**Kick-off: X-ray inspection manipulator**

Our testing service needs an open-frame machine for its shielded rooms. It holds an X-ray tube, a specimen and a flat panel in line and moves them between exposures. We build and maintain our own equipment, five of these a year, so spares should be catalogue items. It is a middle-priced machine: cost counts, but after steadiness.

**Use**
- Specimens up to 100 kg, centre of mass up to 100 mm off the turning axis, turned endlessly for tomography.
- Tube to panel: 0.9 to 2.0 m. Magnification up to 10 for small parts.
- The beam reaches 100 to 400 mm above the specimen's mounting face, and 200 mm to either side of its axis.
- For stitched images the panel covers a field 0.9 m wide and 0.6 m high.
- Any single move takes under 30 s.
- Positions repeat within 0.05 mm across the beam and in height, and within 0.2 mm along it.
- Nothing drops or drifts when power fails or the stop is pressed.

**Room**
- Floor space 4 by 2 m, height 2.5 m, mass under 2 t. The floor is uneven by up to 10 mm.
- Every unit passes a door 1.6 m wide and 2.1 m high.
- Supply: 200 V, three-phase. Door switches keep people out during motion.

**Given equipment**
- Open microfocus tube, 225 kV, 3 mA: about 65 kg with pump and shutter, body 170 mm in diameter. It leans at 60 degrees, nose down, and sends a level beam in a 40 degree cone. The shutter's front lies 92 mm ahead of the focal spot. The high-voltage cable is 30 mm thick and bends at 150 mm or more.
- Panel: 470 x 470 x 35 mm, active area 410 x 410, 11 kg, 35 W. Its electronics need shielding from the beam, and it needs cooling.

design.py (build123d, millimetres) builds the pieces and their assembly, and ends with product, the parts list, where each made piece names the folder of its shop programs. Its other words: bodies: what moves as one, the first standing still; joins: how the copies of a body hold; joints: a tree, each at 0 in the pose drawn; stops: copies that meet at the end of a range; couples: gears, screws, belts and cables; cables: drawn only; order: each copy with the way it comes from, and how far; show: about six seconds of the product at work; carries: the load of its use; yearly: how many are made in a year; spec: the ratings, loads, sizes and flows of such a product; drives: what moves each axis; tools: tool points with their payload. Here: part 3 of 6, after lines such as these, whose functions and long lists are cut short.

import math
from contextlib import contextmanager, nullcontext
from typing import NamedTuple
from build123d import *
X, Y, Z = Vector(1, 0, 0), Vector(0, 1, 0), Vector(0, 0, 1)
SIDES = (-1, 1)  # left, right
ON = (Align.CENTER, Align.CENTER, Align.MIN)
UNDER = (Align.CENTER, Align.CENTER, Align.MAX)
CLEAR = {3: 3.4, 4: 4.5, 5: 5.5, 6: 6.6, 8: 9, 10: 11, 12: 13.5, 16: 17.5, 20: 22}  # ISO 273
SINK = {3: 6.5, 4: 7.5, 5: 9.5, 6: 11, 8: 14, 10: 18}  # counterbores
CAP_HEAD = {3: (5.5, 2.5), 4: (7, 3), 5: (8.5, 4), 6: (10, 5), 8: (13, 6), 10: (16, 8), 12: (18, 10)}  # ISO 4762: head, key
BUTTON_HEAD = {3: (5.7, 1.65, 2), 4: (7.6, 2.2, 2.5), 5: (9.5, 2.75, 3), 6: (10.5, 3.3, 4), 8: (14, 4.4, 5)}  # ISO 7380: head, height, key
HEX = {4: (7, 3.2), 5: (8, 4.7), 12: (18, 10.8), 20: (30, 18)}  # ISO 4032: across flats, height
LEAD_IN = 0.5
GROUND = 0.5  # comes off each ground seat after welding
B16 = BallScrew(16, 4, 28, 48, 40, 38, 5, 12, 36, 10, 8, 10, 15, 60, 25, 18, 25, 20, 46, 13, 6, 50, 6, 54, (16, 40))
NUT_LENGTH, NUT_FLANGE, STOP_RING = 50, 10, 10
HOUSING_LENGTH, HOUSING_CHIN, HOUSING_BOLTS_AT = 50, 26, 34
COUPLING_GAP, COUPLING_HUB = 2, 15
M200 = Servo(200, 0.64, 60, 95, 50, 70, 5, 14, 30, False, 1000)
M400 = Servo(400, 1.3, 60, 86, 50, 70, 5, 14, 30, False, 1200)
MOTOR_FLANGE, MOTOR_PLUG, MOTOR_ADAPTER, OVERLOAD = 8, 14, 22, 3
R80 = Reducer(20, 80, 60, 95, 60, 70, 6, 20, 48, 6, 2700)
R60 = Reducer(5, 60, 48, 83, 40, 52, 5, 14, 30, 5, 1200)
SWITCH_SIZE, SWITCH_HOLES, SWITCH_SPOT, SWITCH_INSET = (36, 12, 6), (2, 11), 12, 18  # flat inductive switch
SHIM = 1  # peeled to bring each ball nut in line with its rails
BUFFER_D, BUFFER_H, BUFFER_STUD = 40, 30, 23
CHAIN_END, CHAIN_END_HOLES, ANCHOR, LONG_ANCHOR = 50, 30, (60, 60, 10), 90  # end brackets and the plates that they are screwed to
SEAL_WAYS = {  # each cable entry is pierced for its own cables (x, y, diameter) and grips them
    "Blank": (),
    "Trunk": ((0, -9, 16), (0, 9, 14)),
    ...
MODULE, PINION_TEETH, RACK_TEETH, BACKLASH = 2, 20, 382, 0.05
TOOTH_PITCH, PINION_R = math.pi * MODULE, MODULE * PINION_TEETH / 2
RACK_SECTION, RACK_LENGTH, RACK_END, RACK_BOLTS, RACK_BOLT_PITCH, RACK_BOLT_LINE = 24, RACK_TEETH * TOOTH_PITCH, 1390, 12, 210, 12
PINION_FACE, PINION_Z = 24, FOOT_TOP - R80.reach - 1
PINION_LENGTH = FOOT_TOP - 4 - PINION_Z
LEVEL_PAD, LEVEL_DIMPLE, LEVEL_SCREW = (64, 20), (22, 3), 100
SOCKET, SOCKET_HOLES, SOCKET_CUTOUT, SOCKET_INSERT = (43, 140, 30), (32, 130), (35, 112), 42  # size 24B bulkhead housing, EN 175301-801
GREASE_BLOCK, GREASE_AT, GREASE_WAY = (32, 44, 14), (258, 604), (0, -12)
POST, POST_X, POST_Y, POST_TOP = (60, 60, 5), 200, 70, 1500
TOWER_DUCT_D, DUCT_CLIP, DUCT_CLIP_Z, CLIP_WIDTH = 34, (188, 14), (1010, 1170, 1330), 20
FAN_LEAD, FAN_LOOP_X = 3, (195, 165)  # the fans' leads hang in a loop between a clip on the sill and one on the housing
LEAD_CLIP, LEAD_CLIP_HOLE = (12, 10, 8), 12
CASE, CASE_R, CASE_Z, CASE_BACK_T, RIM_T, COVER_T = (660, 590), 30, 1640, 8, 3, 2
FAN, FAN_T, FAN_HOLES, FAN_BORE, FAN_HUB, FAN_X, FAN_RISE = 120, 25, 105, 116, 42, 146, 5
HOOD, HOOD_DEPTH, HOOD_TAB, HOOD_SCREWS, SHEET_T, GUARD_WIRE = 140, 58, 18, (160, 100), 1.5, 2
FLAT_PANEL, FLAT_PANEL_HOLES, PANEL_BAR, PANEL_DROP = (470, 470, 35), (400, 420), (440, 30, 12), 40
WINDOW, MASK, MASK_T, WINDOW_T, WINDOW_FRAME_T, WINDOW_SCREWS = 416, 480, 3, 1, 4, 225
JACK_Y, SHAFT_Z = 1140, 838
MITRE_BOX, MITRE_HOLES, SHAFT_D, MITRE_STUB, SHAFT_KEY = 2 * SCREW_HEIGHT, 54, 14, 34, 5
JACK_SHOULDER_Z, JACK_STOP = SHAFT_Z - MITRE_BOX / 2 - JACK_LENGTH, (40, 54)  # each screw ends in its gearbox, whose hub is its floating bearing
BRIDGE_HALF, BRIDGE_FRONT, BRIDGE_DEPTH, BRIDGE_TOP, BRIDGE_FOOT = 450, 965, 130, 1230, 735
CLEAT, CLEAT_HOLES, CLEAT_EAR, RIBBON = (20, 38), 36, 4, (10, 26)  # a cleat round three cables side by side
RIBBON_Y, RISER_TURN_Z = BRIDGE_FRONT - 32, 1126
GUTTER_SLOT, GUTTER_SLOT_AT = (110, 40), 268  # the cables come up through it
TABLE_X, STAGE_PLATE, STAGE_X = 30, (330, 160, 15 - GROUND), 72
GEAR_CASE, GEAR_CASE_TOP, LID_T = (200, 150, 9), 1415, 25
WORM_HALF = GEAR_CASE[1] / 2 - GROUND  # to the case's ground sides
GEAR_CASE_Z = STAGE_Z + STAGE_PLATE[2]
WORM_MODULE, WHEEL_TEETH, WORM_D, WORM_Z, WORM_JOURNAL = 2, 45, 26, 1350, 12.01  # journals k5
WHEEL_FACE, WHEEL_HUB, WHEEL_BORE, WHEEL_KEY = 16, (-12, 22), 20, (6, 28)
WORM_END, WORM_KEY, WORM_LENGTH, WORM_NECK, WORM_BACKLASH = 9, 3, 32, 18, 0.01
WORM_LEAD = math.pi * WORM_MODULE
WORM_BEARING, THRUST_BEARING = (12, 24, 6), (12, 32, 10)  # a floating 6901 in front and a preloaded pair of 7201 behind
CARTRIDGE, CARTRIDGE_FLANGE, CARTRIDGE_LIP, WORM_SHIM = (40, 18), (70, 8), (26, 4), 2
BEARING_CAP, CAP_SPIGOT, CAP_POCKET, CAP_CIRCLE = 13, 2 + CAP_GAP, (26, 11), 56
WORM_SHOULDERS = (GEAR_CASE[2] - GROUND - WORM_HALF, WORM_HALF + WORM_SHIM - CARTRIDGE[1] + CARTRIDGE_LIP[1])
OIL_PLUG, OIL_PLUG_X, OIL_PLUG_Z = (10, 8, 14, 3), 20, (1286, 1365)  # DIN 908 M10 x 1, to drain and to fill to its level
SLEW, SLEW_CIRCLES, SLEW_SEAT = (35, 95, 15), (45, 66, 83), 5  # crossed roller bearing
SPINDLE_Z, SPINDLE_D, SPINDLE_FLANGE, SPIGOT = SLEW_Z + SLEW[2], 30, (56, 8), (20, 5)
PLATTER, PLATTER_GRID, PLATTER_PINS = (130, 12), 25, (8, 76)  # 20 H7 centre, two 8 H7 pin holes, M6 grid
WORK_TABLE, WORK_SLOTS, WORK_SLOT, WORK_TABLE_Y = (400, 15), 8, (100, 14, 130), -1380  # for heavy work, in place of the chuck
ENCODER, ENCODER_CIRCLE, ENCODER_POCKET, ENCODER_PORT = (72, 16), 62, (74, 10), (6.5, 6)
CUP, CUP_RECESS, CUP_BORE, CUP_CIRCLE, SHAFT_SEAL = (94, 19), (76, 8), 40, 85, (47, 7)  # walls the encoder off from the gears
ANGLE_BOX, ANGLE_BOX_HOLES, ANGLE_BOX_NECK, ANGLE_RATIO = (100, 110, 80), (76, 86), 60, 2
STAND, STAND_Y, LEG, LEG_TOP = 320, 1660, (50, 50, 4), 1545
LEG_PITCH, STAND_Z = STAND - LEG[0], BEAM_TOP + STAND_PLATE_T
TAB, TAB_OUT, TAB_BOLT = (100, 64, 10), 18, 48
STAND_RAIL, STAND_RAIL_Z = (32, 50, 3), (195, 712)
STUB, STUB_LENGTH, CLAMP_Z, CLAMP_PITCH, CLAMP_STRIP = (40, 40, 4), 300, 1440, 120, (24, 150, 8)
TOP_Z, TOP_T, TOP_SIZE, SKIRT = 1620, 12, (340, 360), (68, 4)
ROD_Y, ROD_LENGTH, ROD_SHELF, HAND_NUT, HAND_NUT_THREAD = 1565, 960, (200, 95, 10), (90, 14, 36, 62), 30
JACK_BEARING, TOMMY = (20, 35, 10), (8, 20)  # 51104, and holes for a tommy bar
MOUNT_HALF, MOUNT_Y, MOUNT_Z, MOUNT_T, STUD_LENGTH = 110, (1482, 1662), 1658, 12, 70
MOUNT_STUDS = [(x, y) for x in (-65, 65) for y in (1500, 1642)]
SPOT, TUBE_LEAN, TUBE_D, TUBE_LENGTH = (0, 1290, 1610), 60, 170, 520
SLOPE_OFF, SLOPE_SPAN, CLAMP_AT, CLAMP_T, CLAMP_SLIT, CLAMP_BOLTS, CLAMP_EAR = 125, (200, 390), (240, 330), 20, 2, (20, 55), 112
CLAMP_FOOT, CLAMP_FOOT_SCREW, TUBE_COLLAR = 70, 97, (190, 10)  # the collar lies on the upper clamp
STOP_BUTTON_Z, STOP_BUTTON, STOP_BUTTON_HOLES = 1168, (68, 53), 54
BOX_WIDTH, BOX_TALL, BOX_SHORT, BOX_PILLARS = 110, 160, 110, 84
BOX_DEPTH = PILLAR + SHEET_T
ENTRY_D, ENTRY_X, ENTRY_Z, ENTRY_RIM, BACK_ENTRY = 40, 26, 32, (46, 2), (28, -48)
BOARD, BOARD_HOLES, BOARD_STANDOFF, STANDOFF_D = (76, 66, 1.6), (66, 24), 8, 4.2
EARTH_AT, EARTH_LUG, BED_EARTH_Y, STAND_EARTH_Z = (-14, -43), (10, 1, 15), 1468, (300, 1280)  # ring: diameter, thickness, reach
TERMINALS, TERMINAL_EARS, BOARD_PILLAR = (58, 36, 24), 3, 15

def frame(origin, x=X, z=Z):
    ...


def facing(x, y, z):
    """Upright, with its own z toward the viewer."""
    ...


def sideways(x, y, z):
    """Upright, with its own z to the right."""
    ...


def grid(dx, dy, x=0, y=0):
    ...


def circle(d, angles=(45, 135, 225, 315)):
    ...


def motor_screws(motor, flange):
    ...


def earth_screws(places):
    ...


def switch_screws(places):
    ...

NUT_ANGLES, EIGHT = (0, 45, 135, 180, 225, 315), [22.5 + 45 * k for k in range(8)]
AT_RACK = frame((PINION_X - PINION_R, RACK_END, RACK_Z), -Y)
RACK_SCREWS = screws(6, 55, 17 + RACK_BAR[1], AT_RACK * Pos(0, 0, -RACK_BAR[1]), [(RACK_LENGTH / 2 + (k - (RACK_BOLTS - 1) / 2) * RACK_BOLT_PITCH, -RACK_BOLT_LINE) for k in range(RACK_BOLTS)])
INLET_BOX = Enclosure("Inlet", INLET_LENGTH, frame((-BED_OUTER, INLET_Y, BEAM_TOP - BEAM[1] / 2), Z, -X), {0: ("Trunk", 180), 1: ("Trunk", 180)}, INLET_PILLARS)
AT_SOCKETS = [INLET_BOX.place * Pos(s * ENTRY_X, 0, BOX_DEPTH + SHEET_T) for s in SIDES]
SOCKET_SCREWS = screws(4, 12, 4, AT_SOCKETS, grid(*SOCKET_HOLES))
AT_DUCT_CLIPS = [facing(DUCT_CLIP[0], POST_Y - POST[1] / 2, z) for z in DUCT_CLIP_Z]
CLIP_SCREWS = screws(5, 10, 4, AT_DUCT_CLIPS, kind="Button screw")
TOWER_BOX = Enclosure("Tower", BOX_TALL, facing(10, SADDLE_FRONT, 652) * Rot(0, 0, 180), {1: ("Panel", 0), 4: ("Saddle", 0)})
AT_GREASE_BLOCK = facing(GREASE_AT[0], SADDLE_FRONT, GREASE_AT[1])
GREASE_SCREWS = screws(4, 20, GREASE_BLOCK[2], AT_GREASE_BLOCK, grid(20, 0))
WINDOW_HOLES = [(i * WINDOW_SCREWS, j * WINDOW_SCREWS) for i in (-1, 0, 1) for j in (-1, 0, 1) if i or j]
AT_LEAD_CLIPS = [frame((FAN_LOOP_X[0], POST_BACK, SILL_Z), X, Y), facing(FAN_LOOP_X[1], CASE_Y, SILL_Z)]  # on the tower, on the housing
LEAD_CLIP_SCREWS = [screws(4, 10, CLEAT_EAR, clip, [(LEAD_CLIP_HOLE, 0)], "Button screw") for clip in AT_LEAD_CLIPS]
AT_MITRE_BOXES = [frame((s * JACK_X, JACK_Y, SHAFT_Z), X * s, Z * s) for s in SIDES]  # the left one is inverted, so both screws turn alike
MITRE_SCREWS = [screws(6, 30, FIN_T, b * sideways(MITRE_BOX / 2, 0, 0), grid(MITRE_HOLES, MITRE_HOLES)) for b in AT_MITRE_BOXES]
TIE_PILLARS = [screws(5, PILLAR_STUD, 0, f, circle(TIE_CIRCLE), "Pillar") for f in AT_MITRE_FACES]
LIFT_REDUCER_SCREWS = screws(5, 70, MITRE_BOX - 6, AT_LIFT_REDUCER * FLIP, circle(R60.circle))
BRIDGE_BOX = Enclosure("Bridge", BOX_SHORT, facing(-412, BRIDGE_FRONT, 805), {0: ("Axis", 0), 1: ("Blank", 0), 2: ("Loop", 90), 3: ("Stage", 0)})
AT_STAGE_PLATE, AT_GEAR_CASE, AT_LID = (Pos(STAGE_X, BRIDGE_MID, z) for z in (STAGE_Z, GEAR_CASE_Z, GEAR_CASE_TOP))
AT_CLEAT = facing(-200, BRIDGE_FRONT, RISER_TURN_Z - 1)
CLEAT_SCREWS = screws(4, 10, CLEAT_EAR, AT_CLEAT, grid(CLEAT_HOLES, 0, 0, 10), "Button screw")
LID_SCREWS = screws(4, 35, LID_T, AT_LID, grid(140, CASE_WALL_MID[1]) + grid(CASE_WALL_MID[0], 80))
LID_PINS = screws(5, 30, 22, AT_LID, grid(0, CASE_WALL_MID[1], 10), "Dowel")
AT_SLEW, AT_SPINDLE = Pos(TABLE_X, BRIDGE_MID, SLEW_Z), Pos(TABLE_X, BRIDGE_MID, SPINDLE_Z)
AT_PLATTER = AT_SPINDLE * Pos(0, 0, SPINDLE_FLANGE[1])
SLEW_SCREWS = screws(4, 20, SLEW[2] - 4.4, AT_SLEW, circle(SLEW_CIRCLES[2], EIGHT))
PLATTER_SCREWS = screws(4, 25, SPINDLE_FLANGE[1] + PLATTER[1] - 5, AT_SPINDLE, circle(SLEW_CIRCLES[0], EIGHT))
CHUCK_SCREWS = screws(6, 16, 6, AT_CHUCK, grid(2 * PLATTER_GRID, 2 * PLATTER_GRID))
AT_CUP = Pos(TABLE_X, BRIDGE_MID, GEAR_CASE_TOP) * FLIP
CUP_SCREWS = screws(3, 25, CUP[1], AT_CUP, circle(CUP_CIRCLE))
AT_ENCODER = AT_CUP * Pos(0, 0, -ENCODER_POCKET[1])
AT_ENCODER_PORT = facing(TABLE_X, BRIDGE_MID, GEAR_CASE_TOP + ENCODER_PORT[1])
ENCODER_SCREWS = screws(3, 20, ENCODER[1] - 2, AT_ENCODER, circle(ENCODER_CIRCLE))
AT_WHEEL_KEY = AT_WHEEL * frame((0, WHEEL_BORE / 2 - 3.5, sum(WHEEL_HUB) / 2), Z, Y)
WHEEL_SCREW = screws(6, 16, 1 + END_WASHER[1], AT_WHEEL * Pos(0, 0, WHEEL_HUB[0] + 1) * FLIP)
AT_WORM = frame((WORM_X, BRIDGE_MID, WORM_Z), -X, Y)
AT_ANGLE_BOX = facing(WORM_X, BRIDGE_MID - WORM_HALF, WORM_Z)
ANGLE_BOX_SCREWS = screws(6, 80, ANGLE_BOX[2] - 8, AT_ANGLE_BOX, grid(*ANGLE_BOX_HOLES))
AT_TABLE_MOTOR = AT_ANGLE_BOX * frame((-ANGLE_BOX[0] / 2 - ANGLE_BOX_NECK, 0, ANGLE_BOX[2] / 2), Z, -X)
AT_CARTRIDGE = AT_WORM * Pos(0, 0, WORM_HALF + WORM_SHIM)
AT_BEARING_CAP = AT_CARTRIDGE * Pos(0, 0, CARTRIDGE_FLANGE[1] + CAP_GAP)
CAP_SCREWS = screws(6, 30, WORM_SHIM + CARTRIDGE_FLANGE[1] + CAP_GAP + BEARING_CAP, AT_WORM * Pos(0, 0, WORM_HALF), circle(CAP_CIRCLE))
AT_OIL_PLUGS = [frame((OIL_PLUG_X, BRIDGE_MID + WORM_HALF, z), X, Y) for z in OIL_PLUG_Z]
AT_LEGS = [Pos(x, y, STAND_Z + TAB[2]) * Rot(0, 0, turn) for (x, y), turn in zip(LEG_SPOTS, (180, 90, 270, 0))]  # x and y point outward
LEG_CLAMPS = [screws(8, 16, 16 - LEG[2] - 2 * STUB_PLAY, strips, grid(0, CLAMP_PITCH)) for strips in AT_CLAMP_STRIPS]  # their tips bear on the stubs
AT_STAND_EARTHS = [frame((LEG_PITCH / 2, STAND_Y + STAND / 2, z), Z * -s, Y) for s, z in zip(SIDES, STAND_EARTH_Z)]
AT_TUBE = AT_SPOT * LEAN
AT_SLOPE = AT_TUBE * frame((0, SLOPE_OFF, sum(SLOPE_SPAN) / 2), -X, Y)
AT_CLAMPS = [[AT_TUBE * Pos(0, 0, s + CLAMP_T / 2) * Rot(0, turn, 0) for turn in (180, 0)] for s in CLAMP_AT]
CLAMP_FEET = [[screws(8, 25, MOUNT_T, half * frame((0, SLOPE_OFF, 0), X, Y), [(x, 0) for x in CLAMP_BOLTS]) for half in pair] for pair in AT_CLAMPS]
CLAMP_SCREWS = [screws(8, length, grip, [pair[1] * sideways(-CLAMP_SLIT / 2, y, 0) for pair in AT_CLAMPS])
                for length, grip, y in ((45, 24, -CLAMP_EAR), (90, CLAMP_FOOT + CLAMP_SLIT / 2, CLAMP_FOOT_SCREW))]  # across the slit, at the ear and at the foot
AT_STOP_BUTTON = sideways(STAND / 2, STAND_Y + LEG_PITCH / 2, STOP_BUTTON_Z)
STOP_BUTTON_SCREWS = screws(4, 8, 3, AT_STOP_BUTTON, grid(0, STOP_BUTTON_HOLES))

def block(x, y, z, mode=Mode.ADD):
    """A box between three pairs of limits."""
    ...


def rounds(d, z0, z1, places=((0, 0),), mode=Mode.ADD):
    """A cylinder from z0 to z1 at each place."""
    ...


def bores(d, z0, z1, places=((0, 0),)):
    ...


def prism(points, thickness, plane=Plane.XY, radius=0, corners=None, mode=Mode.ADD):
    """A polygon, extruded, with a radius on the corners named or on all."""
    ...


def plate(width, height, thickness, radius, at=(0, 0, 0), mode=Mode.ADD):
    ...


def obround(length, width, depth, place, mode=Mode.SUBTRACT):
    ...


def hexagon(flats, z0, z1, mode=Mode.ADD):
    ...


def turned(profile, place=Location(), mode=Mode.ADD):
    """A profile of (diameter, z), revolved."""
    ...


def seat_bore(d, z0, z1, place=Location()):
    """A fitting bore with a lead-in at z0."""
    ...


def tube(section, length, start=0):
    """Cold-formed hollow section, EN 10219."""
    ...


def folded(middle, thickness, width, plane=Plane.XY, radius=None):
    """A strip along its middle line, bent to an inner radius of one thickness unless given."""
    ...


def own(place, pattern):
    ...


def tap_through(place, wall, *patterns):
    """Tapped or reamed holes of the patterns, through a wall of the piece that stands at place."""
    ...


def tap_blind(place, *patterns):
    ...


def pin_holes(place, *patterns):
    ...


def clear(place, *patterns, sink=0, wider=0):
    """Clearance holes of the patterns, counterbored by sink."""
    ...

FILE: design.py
def make_gear_case():
    half, wall, inverse = WORM_HALF, GEAR_CASE[2] - GROUND, AT_GEAR_CASE.inverse()
    with BuildPart() as case:
        tube(GEAR_CASE, GEAR_CASE_TOP - GEAR_CASE_Z)
        for s, seat in zip(SIDES, (WORM_BEARING[1], CARTRIDGE[0])):
            block((-GEAR_CASE[0], GEAR_CASE[0]), (s * half, s * GEAR_CASE[1]), (0, GEAR_CASE_TOP), Mode.SUBTRACT)
            seat_bore(seat, s * half, s * (half - wall), inverse * AT_WORM)
        bores(OIL_PLUG[0], -wall, 0, [inverse * place for place in AT_OIL_PLUGS])
        tap_through(AT_GEAR_CASE, wall, ANGLE_BOX_SCREWS, CAP_SCREWS)
        pin_holes(AT_GEAR_CASE, LID_PINS)
        tap_blind(AT_GEAR_CASE, LID_SCREWS)
    return case.part


def make_gear_lid():
    centre, floor = Pos(TABLE_X - STAGE_X, 0), LID_T - SLEW_SEAT
    with BuildPart() as lid:
        plate(GEAR_CASE[0], GEAR_CASE[1], LID_T, 2 * GEAR_CASE[2])
        seat_bore(SLEW[1], LID_T, floor, centre)
        bores(SLEW_CIRCLES[1] + 7, floor - 1, floor, [centre])
        bores(SLEW[0] + 3, 0, floor, [centre])
        bores(ENCODER_POCKET[0], 0, ENCODER_POCKET[1], [centre])
        bores(ENCODER_PORT[0], ENCODER[0] / 2, GEAR_CASE[1], [AT_LID.inverse() * AT_ENCODER_PORT])
        tap_through(AT_LID, floor, ENCODER_SCREWS)
        tap_blind(AT_LID, SLEW_SCREWS, CUP_SCREWS)
        clear(AT_LID, LID_SCREWS)
        bores(LID_PINS.d, 0, LID_T, own(AT_LID, LID_PINS))
    return lid.part


def make_spindle():
    shoulder, end = (WORM_Z + z - SPINDLE_Z for z in (WHEEL_HUB[1], WHEEL_HUB[0] + 1))
    flange, top, c = SPINDLE_FLANGE[1], SPINDLE_FLANGE[1] + SPIGOT[1], LEAD_IN
    seat, pilot, spigot = (d - 0.03 for d in (WHEEL_BORE, SLEW[0], SPIGOT[0]))
    with BuildPart() as spindle:
        turned([(0, end), (seat - 2 * c, end), (seat, end + c), (seat, shoulder), (SPINDLE_D - 2 * c, shoulder), (SPINDLE_D, shoulder + c),
                (SPINDLE_D, -SLEW[2]), (pilot - 2 * c, -SLEW[2]), (pilot, c - SLEW[2]), (pilot, 0), (SPINDLE_FLANGE[0], 0), (SPINDLE_FLANGE[0], flange),
                (spigot, flange), (spigot, top - c), (spigot - 2 * c, top), (0, top)])
        obround(WHEEL_KEY[1], WHEEL_KEY[0], 5, AT_SPINDLE.inverse() * AT_WHEEL_KEY)
        tap_blind(AT_SPINDLE, WHEEL_SCREW)
        clear(AT_SPINDLE, PLATTER_SCREWS)
    return spindle.part


def make_platter():
    steps = range(-2, 3)
    with BuildPart() as platter:
        rounds(PLATTER[0], 0, PLATTER[1])
        chamfer(platter.edges().filter_by(GeomType.CIRCLE), 1)
        seat_bore(SPIGOT[0], 0, PLATTER[1])
        clear(AT_PLATTER, PLATTER_SCREWS, sink=5)
        bores(6, 0, PLATTER[1], [(i * PLATTER_GRID, j * PLATTER_GRID) for i in steps for j in steps if 1 < math.hypot(i, j) < 2.5])
        bores(PLATTER_PINS[0], 0, PLATTER[1], grid(PLATTER_PINS[1], 0))
    return platter.part


def make_work_table():
    (d, thick), (length, width, middle) = WORK_TABLE, WORK_SLOT
    with BuildPart() as table:
        rounds(d, 0, thick)
        for k in range(WORK_SLOTS):
            obround(length, width, thick, Rot(0, 0, 360 * k / WORK_SLOTS) * Pos(middle, 0))  # for M12 clamps
        clear(Location(), CHUCK_SCREWS._replace(spots=[Pos(*p) for p in grid(2 * PLATTER_GRID, 4 * PLATTER_GRID)]), sink=thick)  # it takes the chuck's screws
        bores(PLATTER_PINS[0], 0, thick, grid(PLATTER_PINS[1], 0))
    return table.part


def make_worm_cartridge():
    (d, length), (flange, thick), c = CARTRIDGE, CARTRIDGE_FLANGE, LEAD_IN
    fit = d - 0.02
    with BuildPart() as cartridge:
        turned([(0, -length), (fit - 2 * c, -length), (fit, c - length), (fit, 0), (flange, 0), (flange, thick), (0, thick)])
        seat_bore(THRUST_BEARING[1], thick, CARTRIDGE_LIP[1] - length)
        bores(CARTRIDGE_LIP[0], -length, 0)
        clear(AT_CARTRIDGE, CAP_SCREWS)
    return cartridge.part


def make_bearing_cap():
    """Its spigot clamps the outer rings of the worm's thrust pair."""
    d, spigot, c = CARTRIDGE_FLANGE[0], THRUST_BEARING[1] - 0.1, LEAD_IN
    with BuildPart() as cap:
        turned([(0, -CAP_SPIGOT), (spigot - 2 * c, -CAP_SPIGOT), (spigot, c - CAP_SPIGOT), (spigot, 0), (d, 0), (d, BEARING_CAP - c), (d - 2 * c, BEARING_CAP), (0, BEARING_CAP)])
        bores(CAP_POCKET[0], -CAP_SPIGOT, CAP_POCKET[1] - CAP_SPIGOT)
        clear(AT_BEARING_CAP, CAP_SCREWS)
    return cap.part


def make_encoder_cup():
    with BuildPart() as cup:
        rounds(CUP[0], 0, CUP[1])
        chamfer(cup.edges().filter_by(GeomType.CIRCLE), LEAD_IN)
        seat_bore(CUP_RECESS[0], 0, CUP_RECESS[1])
        seat_bore(SHAFT_SEAL[0], CUP[1], CUP[1] - SHAFT_SEAL[1] - 1)
        bores(CUP_BORE, 0, CUP[1])
        clear(AT_CUP, CUP_SCREWS)
    return cup.part


# ------------------------------------------------------------------ source stand

def make_stand_tab():
    with BuildPart() as tab:
        plate(*TAB, 6, (TAB_OUT, 0, 0))
        bores(CLEAR[12], 0, TAB[2], [(TAB_BOLT, 0)])
    return tab.part


def stand_leg(*more):
    with BuildPart() as leg:
        tube(LEG, LEG_TOP - STAND_Z - TAB[2])
        bores(CLEAR[8], -LEG[2], 0, own(AT_LEGS[-1], LEG_CLAMPS[-1]))
        tap_through(AT_LEGS[-1], LEG[2], *more)
    return leg.part


def make_stand_leg():
    return stand_leg()


def make_button_leg():
    return stand_leg(STOP_BUTTON_SCREWS, earth_screws(AT_STAND_EARTHS))


def make_clamp_strip():
    with BuildPart() as strip:
        plate(*CLAMP_STRIP, 4)
        bores(8, 0, CLAMP_STRIP[2], grid(0, CLAMP_PITCH))
    return strip.part


def make_stand_rail():
    length = LEG_PITCH - LEG[0]
    with BuildPart() as rail:
        tube(STAND_RAIL, length, -length / 2)
        bores(4.5, 0, STAND_RAIL[1], [facing(0, 0, 0)])  # vent
    return rail.part


def make_jack_shelf():
    with BuildPart() as shelf:
        plate(*ROD_SHELF, 5)
        bores(CLEAR[20], 0, ROD_SHELF[2])
    return shelf.part


def make_hand_nut():
    rim, thick, hub, high = HAND_NUT
    with BuildPart() as nut:
        turned([(0, 0), (hub - 2, 0), (hub, 1), (hub, high - thick), (rim - 4, high - thick), (rim, high - thick + 2), (rim, high - 2), (rim - 4, high), (0, high)])
        bores(20, 0, high)
        bores(CLEAR[20], 0, high - HAND_NUT_THREAD)
        bores(TOMMY[0], -TOMMY[1], 0, [Rot(0, 0, 90 * k) * sideways(rim / 2, 0, high - thick / 2) for k in range(4)])
    return nut.part


def make_table_stub():
    with BuildPart() as stub:
        tube(STUB, STUB_LENGTH)
    return stub.part


def make_table_top():
    with BuildPart() as top:
        plate(*TOP_SIZE, TOP_T, 2 * SKIRT[1])
        bores(12, 0, TOP_T, [(x, y - STAND_Y) for x, y in MOUNT_STUDS])
        bores(20, 0, TOP_T, [(0, ROD_Y - STAND_Y)])
    return top.part


def make_table_skirt():
    x, y = (size / 2 - SKIRT[1] / 2 for size in TOP_SIZE)
    with BuildPart() as skirt:
        folded([(-x, 0.5), (-x, y), (x, y), (x, 0.5)], SKIRT[1], SKIRT[0])
    return skirt.part


def make_mount_base():
    with BuildPart() as base:
        plate(2 * MOUNT_HALF, MOUNT_Y[1] - MOUNT_Y[0], MOUNT_T, 5)
        for x, y in MOUNT_STUDS:
            obround(20, CLEAR[12], MOUNT_T, Pos(x, y - sum(MOUNT_Y) / 2))  # slots, to set the yaw
    return base.part


def make_mount_cheek():
    low, high = ((AT_TUBE * Pos(0, SLOPE_OFF + MOUNT_T, s)).position - Vector(0, MOUNT_Y[0], MOUNT_Z + MOUNT_T) for s in SLOPE_SPAN)
    heel = MOUNT_Y[1] - MOUNT_Y[0] - 10
    with BuildPart() as cheek:
        prism([(low.Y, 0), (heel, 0), (heel + 40, high.Z - 60), (heel + 40, high.Z), (high.Y, high.Z), (low.Y, low.Z)], MOUNT_T)
    return cheek.part


def make_mount_slope():
    with BuildPart() as slope:
        Box(2 * MOUNT_HALF, SLOPE_SPAN[1] - SLOPE_SPAN[0], MOUNT_T, align=ON)
        clear(AT_SLOPE, *CLAMP_FEET[0], *CLAMP_FEET[1])
    return slope.part


def clamp_half(k, stock=0):
    """Half a split clamp with a milled seat; two screws across the slit draw it onto the tube."""
    slit, outer, ear = CLAMP_SLIT / 2, TUBE_D / 2 + 18, CLAMP_SCREWS[0].grip - CLAMP_SLIT / 2
    with BuildPart() as half:
        rounds(2 * outer, -CLAMP_T / 2, CLAMP_T / 2)
        block((0, CLAMP_FOOT), (0, SLOPE_OFF), (-CLAMP_T / 2, CLAMP_T / 2))
        block((0, ear), (0, -CLAMP_EAR - 12), (-CLAMP_T / 2, CLAMP_T / 2))
        split(bisect_by=Plane.YZ.offset(slit))
        bores(TUBE_D - 2 * stock, -CLAMP_T, CLAMP_T)
        tap_blind(AT_CLAMPS[0][k], CLAMP_FEET[0][k])
        bores(CLEAR[8] if k else 8, 0, ear, [sideways(0, -CLAMP_EAR, 0)])
        if k:
            bores(CLEAR[8], 0, CLAMP_FOOT, [sideways(0, CLAMP_FOOT_SCREW, 0)])
        else:
            tap_blind(Location(), CLAMP_SCREWS[1]._replace(spots=[frame((slit, CLAMP_FOOT_SCREW, 0), Y, -X)]))
    return half.part


def make_tapped_clamp_half():
    return clamp_half(0)


def make_plain_clamp_half():
    return clamp_half(1)


# ------------------------------------------------------------------ terminal boxes

def box_base(box):
    m, width = SHEET_T / 2, BOX_WIDTH - 4 * SHEET_T
    y = box.length / 2 - m
    with BuildPart() as base:
        folded([(-y, BOX_DEPTH), (-y, m), (y, m), (y, BOX_DEPTH)], SHEET_T, width, Plane.YZ.offset(-width / 2))
        bores(ENTRY_D, 0, SHEET_T, box.entries.values())
        clear(box.place, box.pillars, box.earth_screw)
        if box is not INLET_BOX:
            bores(STANDOFF_D, 0, SHEET_T, grid(*BOARD_HOLES))  # for clinch standoffs
    return base.part


def box_lid(box):
    x, top = BOX_WIDTH / 2 - SHEET_T / 2, BOX_DEPTH + SHEET_T / 2
    with BuildPart() as lid:
        folded([(-x, 1), (-x, top), (x, top), (x, 1)], SHEET_T, box.length, Plane.XZ.offset(-box.length / 2))
        clear(box.place, box.lid_screws)
        if box is INLET_BOX:
            for socket in AT_SOCKETS:
                plate(*SOCKET_CUTOUT, -SHEET_T, 2, box.place.inverse() * socket, Mode.SUBTRACT)
            bores(CLEAR[4], -SHEET_T, 0, own(box.place, SOCKET_SCREWS))
    return lid.part


def make_tall_box_base():
    return box_base(TOWER_BOX)


def make_tall_box_lid():
    return box_lid(TOWER_BOX)


def make_short_box_base():
    return box_base(BRIDGE_BOX)


def make_short_box_lid():
    return box_lid(BRIDGE_BOX)


def make_inlet_box_base():
    return box_base(INLET_BOX)


def make_inlet_box_lid():
    return box_lid(INLET_BOX)


def make_junction_board():
    with BuildPart() as board:
        Box(*BOARD, align=ON)
        bores(3.2, 0, BOARD[2], grid(*BOARD_HOLES))
    return board.part


# ------------------------------------------------------------------ bought parts

def shank(d, length):
    tip = min(0.12 * d, 0.6)
    return [(0, -length), (d - 2 * tip, -length), (d, tip - length), (d, 0)]


def make_screw(d, length):
    head, key = CAP_HEAD[d]
    with BuildPart() as screw:
        turned(shank(d, length) + [(head, 0), (head, 0.9 * d), (head - 0.2 * d, d), (0, d)])
        hexagon(key, 0.45 * d, d, Mode.SUBTRACT)
    return screw.part


def make_button_screw(d, length):
    head, high, key = BUTTON_HEAD[d]
    with BuildPart() as screw:
        turned(shank(d, length) + [(head, 0), (head, 0.15 * high), (0.88 * head, 0.5 * high), (0.55 * head, high), (0, high)])
        hexagon(key, 0.4 * high, high, Mode.SUBTRACT)
    return screw.part


def make_set_screw(d, length):
    with BuildPart() as screw:
        turned(shank(d, length) + [(0, 0)])
        hexagon(d / 2, -0.75 * d, 0, Mode.SUBTRACT)
    return screw.part


def make_oil_plug():
    d, length, collar, thick = OIL_PLUG
    with BuildPart() as screw:
        turned(shank(d, length) + [(collar, 0), (collar, thick), (0, thick)])
        hexagon(d / 2, -2, thick, Mode.SUBTRACT)
    return screw.part


def make_shaft_seal():
    (d, width), lip = SHAFT_SEAL, SPINDLE_D
    with BuildPart() as seal:
        turned([(d - 1, 0), (d, 0.7), (d, width), (d - 4, width), (d - 4, 2), (lip + 5, 2), (lip + 5, width - 0.4), (lip + 3, width - 0.4), (lip, 5), (lip + 3, 2), (lip + 3, 0)])
    return seal.part


def make_worm_shim():
    with BuildPart() as shim:
        rounds(CARTRIDGE_FLANGE[0], 0, WORM_SHIM)
        bores(CARTRIDGE[0] + 0.5, 0, WORM_SHIM)
        bores(CLEAR[CAP_SCREWS.d], 0, WORM_SHIM, circle(CAP_CIRCLE))
    return shim.part


def make_levelling_screw():
    with BuildPart() as screw:
        turned(shank(20, LEVEL_SCREW) + [(0, 0)])
        hexagon(HEX[20][0], 0, 12.5)
    return screw.part


def make_nut(d):
    with BuildPart() as nut:
        hexagon(HEX[d][0], 0, HEX[d][1])
        bores(d, 0, HEX[d][1])
    return nut.part


def make_rod(d, z0, z1):
    with BuildPart() as rod:
        rounds(d, z0, z1)
        chamfer(rod.edges().filter_by(GeomType.CIRCLE), LEAD_IN)
    return rod.part


def make_dowel(d, length):
    with BuildPart() as dowel:
        rounds(d, 0, length)
        chamfer(dowel.edges().filter_by(GeomType.CIRCLE), d / 10)
    return dowel.part


def make_ring(bore, outer, thickness):
    with BuildPart() as ring:
        rounds(outer, 0, thickness)
        bores(bore, 0, thickness)
    return ring.part


def make_pillar(d, flats, length, stud):
    with BuildPart() as pillar:
        hexagon(flats, 0, length)
        rounds(d, -stud, 0)
        bores(d, length - 1.5 * stud, length)
    return pillar.part


def make_key(width, length):
    with BuildPart() as key:
        obround(length, width, width, Location(), Mode.ADD)
    return key.part


def make_eye_bolt():
    with BuildPart() as bolt:  # DIN 580 M12
        turned(shank(12, 20.5) + [(30, 0), (30, 4), (20, 10), (0, 10)])
        with Locations(facing(0, 0, 27)):
            Torus(21, 6)
    return bolt.part


def make_buffer():
    with BuildPart() as buffer:
        rounds(BUFFER_D, 0, BUFFER_H)
        fillet(buffer.edges().sort_by(Axis.Z)[-1], 3)
        rounds(8, -BUFFER_STUD, 0)
    return buffer.part


def make_shim(b):
    with BuildPart() as shim:
        plate(2 * (HOUSING_LENGTH - HOUSING_BOLTS_AT), b.housing_width, SHIM, 2)
        bores(CLEAR[6], 0, SHIM, grid(*b.housing_holes))
    return shim.part


def make_earth_lug(barrel):
    d, thick, reach = EARTH_LUG
    with BuildPart() as lug:
        rounds(d, 0, thick)
        block((-reach, 0), (-2, 2), (0, thick))
        rounds(barrel, -reach, -reach / 2, [sideways(0, 0, barrel / 2 + 0.25)])
        bores(5.3, 0, thick)
    return lug.part


def make_chain_end(chain):
    """The bracket at either end of an energy chain; its screws close the strain relief on the cables."""
    with BuildPart() as end:
        plate(CHAIN_END, chain.width, chain.high, 3)
        for across, up, d in chain.ways:
            bores(d, -CHAIN_END, CHAIN_END, [sideways(0, across, chain.high / 2 + up)])
        bores(CLEAR[5], 0, chain.high, grid(CHAIN_END_HOLES, 0))
    return end.part


def make_entry_seal(kind):
    rim, lip = ENTRY_RIM
    with BuildPart() as seal:
        turned([(0, -lip), (rim, -lip), (rim, 0), (ENTRY_D, 0), (ENTRY_D, SHEET_T), (rim, SHEET_T), (rim, SHEET_T + lip), (0, SHEET_T + lip)])
        for x, y, d in SEAL_WAYS[kind]:
            bores(d, -lip, SHEET_T + lip, [(x, y)])
    return seal.part


def make_cable_tie(d, other, apart):
    """A band round a tube or cable at the origin and another on x."""
    with BuildPart() as band:
        with BuildSketch(Plane.XY.offset(-2.5)) as loop:
            Circle(d / 2)
            with Locations((apart, 0)):
                Circle(other / 2)
            slope = math.asin((d - other) / 2 / apart)
            Polygon(*[(x + r * math.sin(slope), s * r * math.cos(slope)) for x, r, s in ((0, d / 2, 1), (0, d / 2, -1), (apart, other / 2, -1), (apart, other / 2, 1))], align=None)
        extrude(offset(loop.sketch, 1.2, mode=Mode.PRIVATE), 5, Z)
        block((apart + other / 2, apart + other / 2 + 5), (-3, 3), (-3.5, 3.5))  # its lock
        extrude(loop.sketch, 7, Z, both=True, mode=Mode.SUBTRACT)
    return band.part


def make_service_plug():
    with BuildPart() as body:
        turned([(0, 0), (22, 0), (26, 12), (26, 36), (30, 36), (30, 56), (0, 56)])
        bores(22, 44, 56)
    return body.part


def make_cleat():
    middle = BRIDGE_FRONT - RIBBON_Y
    with BuildPart() as cleat:
        plate(CLEAT_HOLES + 12, CLEAT[1], CLEAT_EAR, 3)
        plate(*CLEAT, middle + RIBBON[0] / 2 + 4, 2)
        with Locations((0, 0, middle)):
            Box(CLEAT[0], RIBBON[1], RIBBON[0], mode=Mode.SUBTRACT)
        clear(AT_CLEAT, CLEAT_SCREWS)
    return cleat.part


def make_lead_clip():
    width, length, high = LEAD_CLIP
    with BuildPart() as clip:
        plate(width + LEAD_CLIP_HOLE, length, CLEAT_EAR, 2, (LEAD_CLIP_HOLE / 2, 0, 0))
        plate(width, length, high, 2)
        obround(2 * FAN_LEAD, FAN_LEAD, length, facing(0, length / 2, high / 2))
        clear(AT_LEAD_CLIPS[0], LEAD_CLIP_SCREWS[0])
    return clip.part


def make_gland_nut():
    with BuildPart() as nut:
        hexagon(19, 0, 4)
        bores(16, 0, 4)
    return nut.part


def make_grommet(hole, wall):
    with BuildPart() as grommet:
        turned([(hole - 5, -2), (hole + 4, -2), (hole + 4, 0), (hole, 0), (hole, wall), (hole + 4, wall), (hole + 4, wall + 2), (hole - 5, wall + 2)])
    return grommet.part


def make_slot_grommet():
    length, width = GUTTER_SLOT
    with BuildPart() as grommet:
        obround(length, width, COVER_T, Location(), Mode.ADD)
        for z in (-1, COVER_T):
            obround(length + 4, width + 4, 1, Pos(0, 0, z), Mode.ADD)
        obround(length - 4, width - 4, COVER_T + 2, Pos(0, 0, -1))
    return grommet.part


def make_terminal_block():
    with BuildPart() as terminals:
        Box(*TERMINALS, align=ON)
        Box(BOARD[0], TERMINALS[1], TERMINAL_EARS, align=ON)
        bores(CLEAR[3], 0, TERMINAL_EARS, grid(*BOARD_HOLES))
        with Locations((0, 0, TERMINALS[2])), GridLocations(3.5, 20, 16, 2):
            Box(2, 6, 4, mode=Mode.SUBTRACT)  # the clamps' release slots
    return terminals.part


def make_conduit_clip():
    middle = POST_Y - POST[1] / 2 - DUCT_CLIP[1]
    with BuildPart() as clip:
        Box(24, CLIP_WIDTH, middle, align=ON)
        rounds(TOWER_DUCT_D + 6, -CLIP_WIDTH / 2, CLIP_WIDTH / 2, [facing(0, 0, middle)])
        bores(TOWER_DUCT_D + 0.5, -CLIP_WIDTH, CLIP_WIDTH, [facing(0, 0, middle)])
        block((-13, 13), (-CLIP_WIDTH, CLIP_WIDTH), (middle, 2 * middle), Mode.SUBTRACT)
        clear(AT_DUCT_CLIPS[0], CLIP_SCREWS, sink=middle)
    return clip.part


def make_gland():
    with BuildPart() as gland:
        turned([(0, -8), (16, -8), (16, 0), (15.2, 0), (15.2, 5.5), (21.2, 5.5), (21.2, 19), (15.2, 25), (0, 25)])
        hexagon(19, 0, 3.5)
        bores(10, -8, 25)
    return gland.part


def rail_section(g, play):
    w, n, h = g.width / 2 + play, g.waist / 2 + play, g.high
    right = [(w, 0), (w, 0.45 * h), (n, 0.58 * h), (n, 0.68 * h), (w, 0.8 * h), (w, 0.95 * h + play), (w - 0.05 * h, h + play)]
    return right + [(-y, z) for y, z in reversed(right)]


def make_rail(track):
    g = track.guide
    with BuildPart() as rail:
        prism(rail_section(g, 0), track.length, Plane.YZ)
        for x, s in ((0, 1), (track.length, -1)):  # lead-ins for the blocks
            prism([(x, g.high - 1), (x + s, g.high), (x, g.high)], 2 * g.width, Plane.XZ.offset(-g.width), mode=Mode.SUBTRACT)
            for y in (-g.width / 2, g.width / 2):
                prism([(x, y - math.copysign(1, y)), (x + s, y), (x, y)], g.high, mode=Mode.SUBTRACT)
        clear(track.seats[0], track.rail_screws[0], sink=g.sink)
    return rail.part


def make_block(g):
    with BuildPart() as runner:
        block((-g.steel / 2, g.steel / 2), (-g.block_width / 2, g.block_width / 2), (g.gap, g.height))
        chamfer(runner.edges().filter_by(Axis.X).group_by(Axis.Z)[-1], 0.8)
        block((-g.block_length / 2, g.block_length / 2), (1 - g.block_width / 2, g.block_width / 2 - 1), (g.gap, g.height - 2))  # end caps and seals
        prism(rail_section(g, 0.1), g.block_length, Plane.YZ.offset(-g.block_length / 2), mode=Mode.SUBTRACT)
        bores(g.bolt, g.height - g.deep, g.height, grid(*g.holes))
    return runner.part


def keyed_bore(d, key, z0, z1, place=Location()):
    """A bore with a lead-in at each end and a DIN 6885 keyway toward its own y."""
    for mouth in (z0, z1):
        seat_bore(d + 0.04, mouth, (z0 + z1) / 2, place)
    prism([(-key / 2, 0), (key / 2, 0), (key / 2, d / 2 + 0.47 * key), (-key / 2, d / 2 + 0.47 * key)], z1 - z0, Plane(place).offset(z0), mode=Mode.SUBTRACT)


def fitted_key(d, key, z0, z1):
    """The key that comes in a bought shaft."""
    obround(z1 - z0, key, key, frame((0, d / 2 - 0.6 * key, (z0 + z1) / 2), Z, Y), Mode.ADD)


def make_ball_screw(feed):
    b, c = feed.screw, LEAD_IN
    if feed.motor:
        start, near, thread_end, d, end = -b.journal_length - b.drive_length, b.drive, feed.length, b.tail, feed.length + b.floating
    else:
        start, near, thread_end, d, end = -b.journal_length, b.journal, feed.length - 2, SHAFT_D, SHAFT_Z - JACK_SHOULDER_Z - 4
    stub = [(near, -b.journal_length), (b.journal, -b.journal_length)] if feed.motor else []
    with BuildPart() as screw:  # the ball thread is drawn at its major diameter
        turned([(0, start), (near - 2 * c, start), (near, start + c), *stub, (b.journal, 0), (b.d, 0), (b.d, thread_end), (d, thread_end), (d, end - c), (d - 2 * c, end), (0, end)])
        if not feed.motor:
            fitted_key(SHAFT_D, SHAFT_KEY, end - 24, end - 3)
    return screw.part

def make_ball_nut(b):
    with BuildPart() as nut:
        rounds(b.flange, -NUT_FLANGE, 0)
        Box(b.flange, b.flats, NUT_FLANGE, align=UNDER, mode=Mode.INTERSECT)
        bores(CLEAR[b.nut_bolt], -NUT_FLANGE, 0, circle(b.circle, NUT_ANGLES))
        rounds(b.nut - 0.04, 0, NUT_LENGTH - NUT_FLANGE)
        chamfer(nut.edges().sort_by(Axis.Z)[-1], 0.8)
        bores(b.d, -NUT_FLANGE, NUT_LENGTH)
    return nut.part


def race(b, length, rows, play):
    """The outside of a support's inner rings, each row of balls drawn as a ridge."""
    d, ball = b.journal + 6 + play, 0.2 * b.journal + 1
    middles = [length * (k + 1) / (rows + 1) for k in range(rows)]
    return [(d, 0)] + [p for z in middles for p in ((d, z - ball), (d + 2 * ball, z), (d, z + ball))] + [(d, length)]


def make_support(b, fixed):
    length, rows, half = b.fixed if fixed else b.floating, b.rows if fixed else 0, b.support_width / 2
    holes = [frame((x, 0, z), Z, Y) for x, z in grid(b.span, rows, 0, length / 2)]
    with BuildPart() as support:
        block((-half, half), (-b.centre, b.crown - 4), (0, length))
        block((10 - b.span / 2, b.span / 2 - 10), (0, b.crown), (0, length))
        turned([(0, 0), *race(b, length, 1 + fixed, 0.2), (0, length)], mode=Mode.SUBTRACT)
        bores(CLEAR[b.bolt], -b.centre, b.crown, holes)
        bores(SINK[b.bolt], b.shoulder, b.crown, holes)
    return support.part


def make_support_rings(b, fixed):
    length = b.fixed if fixed else b.floating
    with BuildPart() as rings:
        turned([(0, 0), *race(b, length, 1 + fixed, 0), (0, length)])
        if fixed:
            rounds(b.journal + 6, length, length + 2)  # the collar under the lock nut
        bores(b.journal if fixed else b.tail, 0, length + 2)
    return rings.part


def make_lock_nut(b):
    with BuildPart() as nut:
        plate(1.5 * b.journal, 1.5 * b.journal, b.lock, 0.25 * b.journal)
        bores(b.journal, 0, b.lock)
    return nut.part


def make_coupling(driving, driven):
    d, length = 2 * driving + 3, 2 * COUPLING_HUB + COUPLING_GAP
    folds = [(d - 2 - 5 * (k % 2 == 0), -5 + 1.5 * k) for k in range(9)]
    with BuildPart() as coupling:
        turned([(0, -COUPLING_HUB), (d, -COUPLING_HUB), (d, -5), *folds, (d, 7), (d, length - COUPLING_HUB), (0, length - COUPLING_HUB)])
        seat_bore(driving, -COUPLING_HUB, 1)
        seat_bore(driven, length - COUPLING_HUB, 1)
        for z in ((-COUPLING_HUB, -6), (8, length)):
            block((0, d), (-0.5, 0.5), z, Mode.SUBTRACT)  # the slits of the clamp hubs
    return coupling.part


def rotor_profile(m, play):
    """Shaft, magnets, brake disc and encoder disc."""
    shaft, big, end = m.shaft + 2 * play, m.size / 2 + 2 * play, m.length - (75 if m.brake else 40)
    discs = [(16, end), (m.length - 16, m.length - 13)] + [(m.length - 55, m.length - 49)] * m.brake
    return [p for a, b in sorted(discs) for p in ((shaft, a - play), (big, a - play), (big, b + play), (shaft, b + play))] + [(shaft, m.length - 8 + play), (0, m.length - 8 + play)]


def make_stator(m):
    with BuildPart() as stator:
        plate(m.size, m.size, m.length - 24, 3)
        corner = m.circle / math.sqrt(2) + 12
        for x, y in grid(corner, corner):
            plate(2 * m.bolt + 15, 2 * m.bolt + 15, m.length, m.bolt + 1, (x, y, MOTOR_FLANGE), Mode.SUBTRACT)
        rounds(m.circle - 2 * m.bolt - 4, 0, m.length)  # encoder cap
        rounds(m.pilot - 0.04, -3, 0)
        block((-11, 11), (0, m.size / 2 + MOTOR_PLUG), (m.length - 52, m.length - 26))  # one socket for power, brake and encoder
        bores(CLEAR[m.bolt], 0, MOTOR_FLANGE, circle(m.circle))
        turned([(0, -3), (m.shaft + 0.2, -3), *rotor_profile(m, 0.1)], mode=Mode.SUBTRACT)
    return stator.part


def make_rotor(m):
    with BuildPart() as rotor:
        turned([(0, -m.reach), (m.shaft - 1, -m.reach), (m.shaft, LEAD_IN - m.reach), *rotor_profile(m, 0)])
    return rotor.part


def carrier_profile(r, play):
    return [(r.shaft + 5 + 2 * play, -4), (r.shaft + 5 + 2 * play, 22 - play), (r.d - 14 + 2 * play, 22 - play)]


def sleeve_profile(r, play):
    return [(d + 2 * play, r.body + z) for d, z in ((30, -5), (30, 4), (38, 8), (30, 12), (30, 30))]


def make_reducer_case(r):
    with BuildPart() as case:
        rounds(r.d, 0, r.length)
        plate(M400.size, M400.size, -MOTOR_ADAPTER, 4, (0, 0, r.length))
        rounds(r.pilot - 0.04, -3, 0)
        turned([(0, -4), *carrier_profile(r, 0.1), (r.d - 13.8, r.body - 5), *sleeve_profile(r, 0.1), (30.2, r.length), (0, r.length)], mode=Mode.SUBTRACT)
        bores(M400.pilot, r.length - 4, r.length)
        bores(r.bolt, 0, 13, circle(r.circle))
        bores(M400.bolt, r.length - 12, r.length, circle(M400.circle))
    return case.part


def make_reducer_output(r):
    planet = (r.d - 14 - 12) / 2 - 1
    with BuildPart() as output:
        turned([(0, -r.reach), (r.shaft - 1, -r.reach), (r.shaft, LEAD_IN - r.reach), (r.shaft, -4), *carrier_profile(r, 0), (r.d - 14, 32), (0, 32)])
        rounds(planet, 32, r.body - 5.1, circle(13 + planet, (0, 120, 240)))
        fitted_key(r.shaft, r.key, 3 - r.reach, -8)
        if r is R80:
            bores(6, -r.reach, 16 - r.reach)
    return output.part


def make_reducer_input(r):
    with BuildPart() as sun:
        turned([(0, 33), (12, 33), (12, r.body - 5), *sleeve_profile(r, 0), (0, r.body + 30)])
        bores(M400.shaft, r.length - M400.reach - 1, r.length)
        block((0, 20), (-0.5, 0.5), (r.body + 14, r.length), Mode.SUBTRACT)  # the slit of the clamp hub
    return sun.part


def make_rack():
    slope, half = math.tan(math.radians(20)) * MODULE, TOOTH_PITCH / 4 + BACKLASH / 2
    gap = [(-half - slope, MODULE), (-half + 1.25 * slope, -1.25 * MODULE), (half - 1.25 * slope, -1.25 * MODULE), (half + slope, MODULE)]
    teeth = [((k + 0.5) * TOOTH_PITCH + x, y) for k in range(RACK_TEETH) for x, y in gap]
    with BuildPart() as rack:
        prism([(0, MODULE - RACK_SECTION), (0, MODULE), *teeth, (RACK_LENGTH, MODULE), (RACK_LENGTH, MODULE - RACK_SECTION)], RACK_SECTION)
        clear(AT_RACK, RACK_SCREWS, sink=7)
    return rack.part


def gear_outline(module, teeth, thinner, steps):
    """Involute teeth of 20 degrees, one of them on x."""
    pitch = module * teeth / 2
    base, root, tip = pitch * math.cos(math.radians(20)), pitch - 1.25 * module, pitch + module

    def involute(r):
        angle = math.acos(min(base / r, 1))
        return math.tan(angle) - angle

    start = max(base, root)
    radii = sorted({root, *(start + (tip - start) * k / steps for k in range(steps + 1))})
    flank = [(r, (math.pi * module / 2 - thinner) / (2 * pitch) + involute(pitch) - involute(r)) for r in radii]
    tooth = [(r, -a) for r, a in flank] + flank[::-1]
    return [(r * math.cos(a + k * math.tau / teeth), r * math.sin(a + k * math.tau / teeth)) for k in range(teeth) for r, a in tooth]


def make_pinion():
    with BuildPart() as pinion:
        prism(gear_outline(MODULE, PINION_TEETH, 0, 3), PINION_FACE)
        rounds(34, 0, PINION_LENGTH)
        keyed_bore(R80.shaft, R80.key, 0, PINION_LENGTH)
    return pinion.part


def mitre_hub(play):
    """The upright hollow shaft of a mitre gearbox, with its gear."""
    return [(24 + 2 * play, -MITRE_BOX / 2), (24 + 2 * play, -20 - play), (38 + 2 * play, -20 - play), (38 + 2 * play, -19 + play), (24 + 2 * play, -12 + play), (24 + 2 * play, MITRE_BOX / 2)]


def mitre_pinion(play):
    return [(24 + 2 * play, 12.5 - play), (29 + 2 * play, 15 - play), (29 + 2 * play, 22 + play), (24 + 2 * play, 22 + play), (24 + 2 * play, MITRE_BOX / 2 - 1 + 10 * play)]


TOWARD_SHAFT = frame((0, 0, 0), Z, -X)


def make_mitre_case():
    half = MITRE_BOX / 2
    with BuildPart() as case:
        Box(MITRE_BOX, MITRE_BOX, MITRE_BOX)
        chamfer(case.edges(), 1.5)
        turned([(0, -half), *mitre_hub(0.1), (0, half)], mode=Mode.SUBTRACT)
        turned([(0, 0), (20, 0), *mitre_pinion(0.1), (0, half)], TOWARD_SHAFT, Mode.SUBTRACT)
        bores(R60.pilot, half - 4.5, half)
        clear(AT_MITRE_BOXES[1], LIFT_REDUCER_SCREWS, sink=6)
        tap_through(AT_MITRE_BOXES[1], 12, MITRE_SCREWS[1])
        tap_through(AT_MITRE_BOXES[1], 10, TIE_PILLARS[1])
    return case.part


def make_mitre_hub():
    half = MITRE_BOX / 2
    with BuildPart() as hub:
        turned([(0, -half), *mitre_hub(0), (0, half)])
        split(bisect_by=Plane.XY.offset(half - 5), keep=Keep.BOTTOM)
        keyed_bore(SHAFT_D, SHAFT_KEY, -half, half - 5, Rot(0, 0, 90))
    return hub.part


def make_mitre_pinion():
    profile, end = mitre_pinion(0), MITRE_BOX / 2 + MITRE_STUB
    with BuildPart() as pinion:
        turned([(0, profile[0][1]), *profile, (SHAFT_D, profile[-1][1]), (SHAFT_D, end - LEAD_IN), (SHAFT_D - 2 * LEAD_IN, end), (0, end)], TOWARD_SHAFT)
    return pinion.part


ANGLE_INPUT = frame((0, 0, ANGLE_BOX[2] / 2), Z, -X)


def angle_output(play):
    return [(0, 1 - 10 * play), (22 + 2 * play, 1 - 10 * play), (22 + 2 * play, 18 - play), (64 + 2 * play, 18 - play), (64 + 2 * play, 23.7 + play), (44 + 2 * play, 28.7 + play), (0, 28.7 + play)]


def angle_input(play):
    end = ANGLE_BOX[0] / 2 + ANGLE_BOX_NECK - 5 + 10 * play
    return [(0, 22 - play), (22 + 2 * play, 22 - play), (32 + 2 * play, 32 - play), (32 + 2 * play, 35 + play), (24 + 2 * play, 35 + play), (24 + 2 * play, end), (0, end)]


def make_angle_case():
    face = ANGLE_BOX[0] / 2 + ANGLE_BOX_NECK
    with BuildPart() as case:
        plate(*ANGLE_BOX, 10)
        chamfer(case.edges().group_by(Axis.Z)[-1], 2)
        turned([(0, ANGLE_BOX[2]), (64, ANGLE_BOX[2]), (58, ANGLE_BOX[2] + 5), (0, ANGLE_BOX[2] + 5)])  # bearing cover
        plate(M200.size + 4, M200.size + 4, -ANGLE_BOX_NECK, 5, ANGLE_INPUT * Pos(0, 0, face))
        turned(angle_output(0.1), mode=Mode.SUBTRACT)
        turned(angle_input(0.1), ANGLE_INPUT, Mode.SUBTRACT)
        block((-34, -20), (-12, 12), (20, ANGLE_BOX[2] / 2), Mode.SUBTRACT)
        bores(M200.pilot, face - 4, face, [ANGLE_INPUT])
        tap_through(AT_ANGLE_BOX, 11, motor_screws(M200, AT_TABLE_MOTOR))
        clear(AT_ANGLE_BOX, ANGLE_BOX_SCREWS, sink=8)
    return case.part


def make_angle_output():
    with BuildPart() as gear:
        turned(angle_output(0))
        keyed_bore(WORM_END, WORM_KEY, 1, 26)
    return gear.part


def make_angle_input():
    face = ANGLE_BOX[0] / 2 + ANGLE_BOX_NECK
    with BuildPart() as gear:
        turned(angle_input(0), ANGLE_INPUT)
        bores(M200.shaft, face - M200.reach - 1, face, [ANGLE_INPUT])
        block((-face, 20 - face), (-0.5, 0.5), (ANGLE_BOX[2] / 2, ANGLE_BOX[2]), Mode.SUBTRACT)  # the slit of the clamp hub
    return gear.part


def make_worm():
    """The duplex thread's slight taper is not drawn"""
    (front, back), c, turns = WORM_SHOULDERS, LEAD_IN, 3
    root, tip, end = WORM_D / 2 - 1.25 * WORM_MODULE, WORM_D / 2 + WORM_MODULE, back + 2 * THRUST_BEARING[2] + B16.lock + 1
    floor, mouth = (WORM_LEAD / 4 + WORM_BACKLASH / 2 + (r - WORM_D / 2) * math.tan(math.radians(20)) for r in (root, tip + 0.2))
    nose = -WORM_HALF - 22
    with BuildPart() as groove:
        with BuildLine() as path:
            Helix(WORM_LEAD, WORM_LEAD, WORM_D / 2)
        with BuildSketch(Plane.XZ):
            Polygon((root, -floor), (tip + 0.2, -mouth), (tip + 0.2, mouth), (root, floor), align=None)
        sweep(path=path.line, is_frenet=True)
    with BuildPart() as worm:
        rounds(2 * tip, -WORM_LENGTH / 2, WORM_LENGTH / 2)
        for k in range(-turns - 1, turns):
            add(Pos(0, 0, (k + 0.5) * WORM_LEAD) * groove.part, mode=Mode.SUBTRACT)
        turned([(0, nose), (WORM_END - 2 * c, nose), (WORM_END, nose + c), (WORM_END, -WORM_HALF), (WORM_JOURNAL - 2 * c, -WORM_HALF), (WORM_JOURNAL, c - WORM_HALF),
                (WORM_JOURNAL, front), (WORM_NECK - 3, front), (WORM_NECK - 3, front + 3), (WORM_NECK, front + 5), (WORM_NECK, back), (WORM_JOURNAL, back),
                (WORM_JOURNAL, end - c), (WORM_JOURNAL - 2 * c, end), (0, end)])
        fitted_key(WORM_END, WORM_KEY, nose + 2, nose + 18)
    return worm.part


def make_worm_wheel():
    """Its teeth lean by the worm's lead angle; their throat is not drawn"""
    outline, lean = gear_outline(WORM_MODULE, WHEEL_TEETH, WORM_BACKLASH, 4), Vector(0, WORM_MODULE / WORM_D, 1) * WHEEL_FACE
    flanks = outline[:len(outline) // WHEEL_TEETH]
    with BuildSketch() as section:
        Polygon((flanks[0][0] - 1, flanks[0][1]), *flanks, (flanks[-1][0] - 1, flanks[-1][1]), align=None)
    with BuildPart() as tooth:
        extrude(Pos(lean / -2) * section.sketch, lean.length, lean.normalized())
    with BuildPart() as wheel:
        rounds(WORM_MODULE * (WHEEL_TEETH - 2.5), -WHEEL_FACE / 2, WHEEL_FACE / 2)
        with PolarLocations(0, WHEEL_TEETH, 180 / WHEEL_TEETH):
            add(tooth.part)
        rounds(44, *WHEEL_HUB)
        keyed_bore(WHEEL_BORE, WHEEL_KEY[0], *WHEEL_HUB)
    return wheel.part


def make_bearing_ring(sizes, parting, outer):
    bore, d, width = sizes
    return make_ring(parting + 0.1, d, width) if outer else make_ring(bore, parting, width)


def make_slew_ring(outer):
    d, width, roller, edge = SLEW_CIRCLES[1] + 0.3 * outer, SLEW[2], 4.2, SLEW[outer]
    with BuildPart() as ring:
        turned([(edge, 0), (d, 0), (d, width / 2 - roller), (d + 2 * roller, width / 2), (d, width / 2 + roller), (d, width), (edge, width)])
        if outer:
            clear(AT_SLEW, SLEW_SCREWS, sink=5)
        else:
            bores(4, 0, width, circle(SLEW_CIRCLES[0], EIGHT))
    return ring.part


def make_encoder_head():
    with BuildPart() as head:
        rounds(ENCODER[0], 0, ENCODER[1])
        bores(51, 0, ENCODER[1])
        clear(AT_ENCODER, ENCODER_SCREWS, sink=2)
    return head.part


def make_encoder_ring():
    with BuildPart() as ring:
        rounds(50, 0, 10)
        bores(SPINDLE_D, 0, 10)
        block((0, 25), (-0.5, 0.5), (0, 10), Mode.SUBTRACT)  # the slit of the clamp hub
    return ring.part


def make_limit_switch():
    with BuildPart() as switch:
        Box(*SWITCH_SIZE, align=ON)
        clear(Location(), switch_screws(Location()), sink=3)
    return switch.part


def make_fan_frame():
    with BuildPart() as fan:
        for z in (0, FAN_T - 4):
            plate(FAN, FAN, 4, 6, (0, 0, z))
        rounds(FAN - 0.4, 0, FAN_T)
        bores(FAN_BORE, 0, FAN_T)
        rounds(9, 0, FAN_T, grid(FAN_HOLES, FAN_HOLES))
        bores(4.3, 0, FAN_T, grid(FAN_HOLES, FAN_HOLES))
        with Locations(Pos(0, 0, FAN_T), Pos(0, 0, FAN_T) * Rot(0, 0, 90)):
            Box(FAN_BORE + 1, 4, 3, align=UNDER)  # struts
        rounds(FAN_HUB, FAN_T - 3, FAN_T)
        rounds(8, 10, FAN_T)
    return fan.part


def make_fan_rotor():
    middle = FAN_T / 2 - 1.5
    with BuildPart() as rotor:
        with Locations(*[Rot(0, 0, 360 / 7 * k) * Pos(FAN_HUB / 2 + 14, 0, middle) * Rot(42, 0, 0) for k in range(7)]):
            Box(44, 27, 1.5)
        rounds(FAN_BORE - 3, 0, FAN_T, mode=Mode.INTERSECT)
        rounds(FAN_HUB, 1, FAN_T - 3.4)
        bores(8, 10, FAN_T)
    return rotor.part


def make_fan_guard():
    with BuildPart() as guard:
        with BuildSketch():
            for r in range(FAN_BORE // 2, 10, -8):
                Circle(r)
                Circle(r - GUARD_WIRE, mode=Mode.SUBTRACT)
            for angle in (45, 135):
                Rectangle(FAN_HOLES * math.sqrt(2), 2 * GUARD_WIRE, rotation=angle)
            with GridLocations(FAN_HOLES, FAN_HOLES, 2, 2):
                Circle(4.5)
                Circle(CLEAR[4] / 2, mode=Mode.SUBTRACT)
        extrude(amount=GUARD_WIRE)
    return guard.part


def make_flat_panel():
    with BuildPart() as panel:
        plate(*FLAT_PANEL, 8)
        plate(410, 410, -1, 2, (0, 0, FLAT_PANEL[2]), Mode.SUBTRACT)  # the active area
        bores(5, 0, 12, grid(*FLAT_PANEL_HOLES))
    return panel.part


def make_carbon_window():
    with BuildPart() as window:
        plate(MASK, MASK, WINDOW_T, 6)
        bores(CLEAR[4], 0, WINDOW_T, WINDOW_HOLES)
    return window.part


def make_lead_mask():
    with BuildPart() as mask:
        plate(MASK, MASK, MASK_T, 6)
        plate(WINDOW, WINDOW, MASK_T, 6, mode=Mode.SUBTRACT)
        bores(6.5, 0, MASK_T, WINDOW_HOLES)
    return mask.part


def make_grease_block():
    """It feeds the cross slide's nut, which the saddle hides. Other nuts and blocks have nipples of their own that are not drawn"""
    high = GREASE_BLOCK[2]
    with BuildPart() as manifold:
        plate(*GREASE_BLOCK, 2)
        turned([(0, high), (9, high), (9, high + 3), (4.5, high + 5), (6.5, high + 8), (4, high + 11), (0, high + 11)], Pos(*GREASE_WAY))  # DIN 71412 nipple
        bores(2, 0, high + 11, [GREASE_WAY])
        clear(AT_GREASE_BLOCK, GREASE_SCREWS)
    return manifold.part


def make_socket():
    with BuildPart() as socket:
        plate(SOCKET[0], SOCKET[1], 4, 4)
        plate(SOCKET[0], SOCKET[1] - 20, SOCKET[2], 4)
        plate(SOCKET[0] - 8, SOCKET[1] - 28, -14, 2, (0, 0, SOCKET[2]), Mode.SUBTRACT)
        plate(SOCKET_CUTOUT[0] - 1, SOCKET_CUTOUT[1] - 2, -SOCKET_INSERT, 2)  # its six modules
        bores(CLEAR[4], 0, 4, grid(*SOCKET_HOLES))
    return socket.part


def make_stop_box():
    with BuildPart() as box:
        plate(STOP_BUTTON[0], STOP_BUTTON[0], 16, 6)
        plate(STOP_BUTTON[0] - 4, STOP_BUTTON[0] - 4, 16, 4, (0, 0, 3), Mode.SUBTRACT)
        clear(AT_STOP_BUTTON, STOP_BUTTON_SCREWS)
        bores(9, 0, STOP_BUTTON[0], [facing(18, 0, 9)])
    return box.part
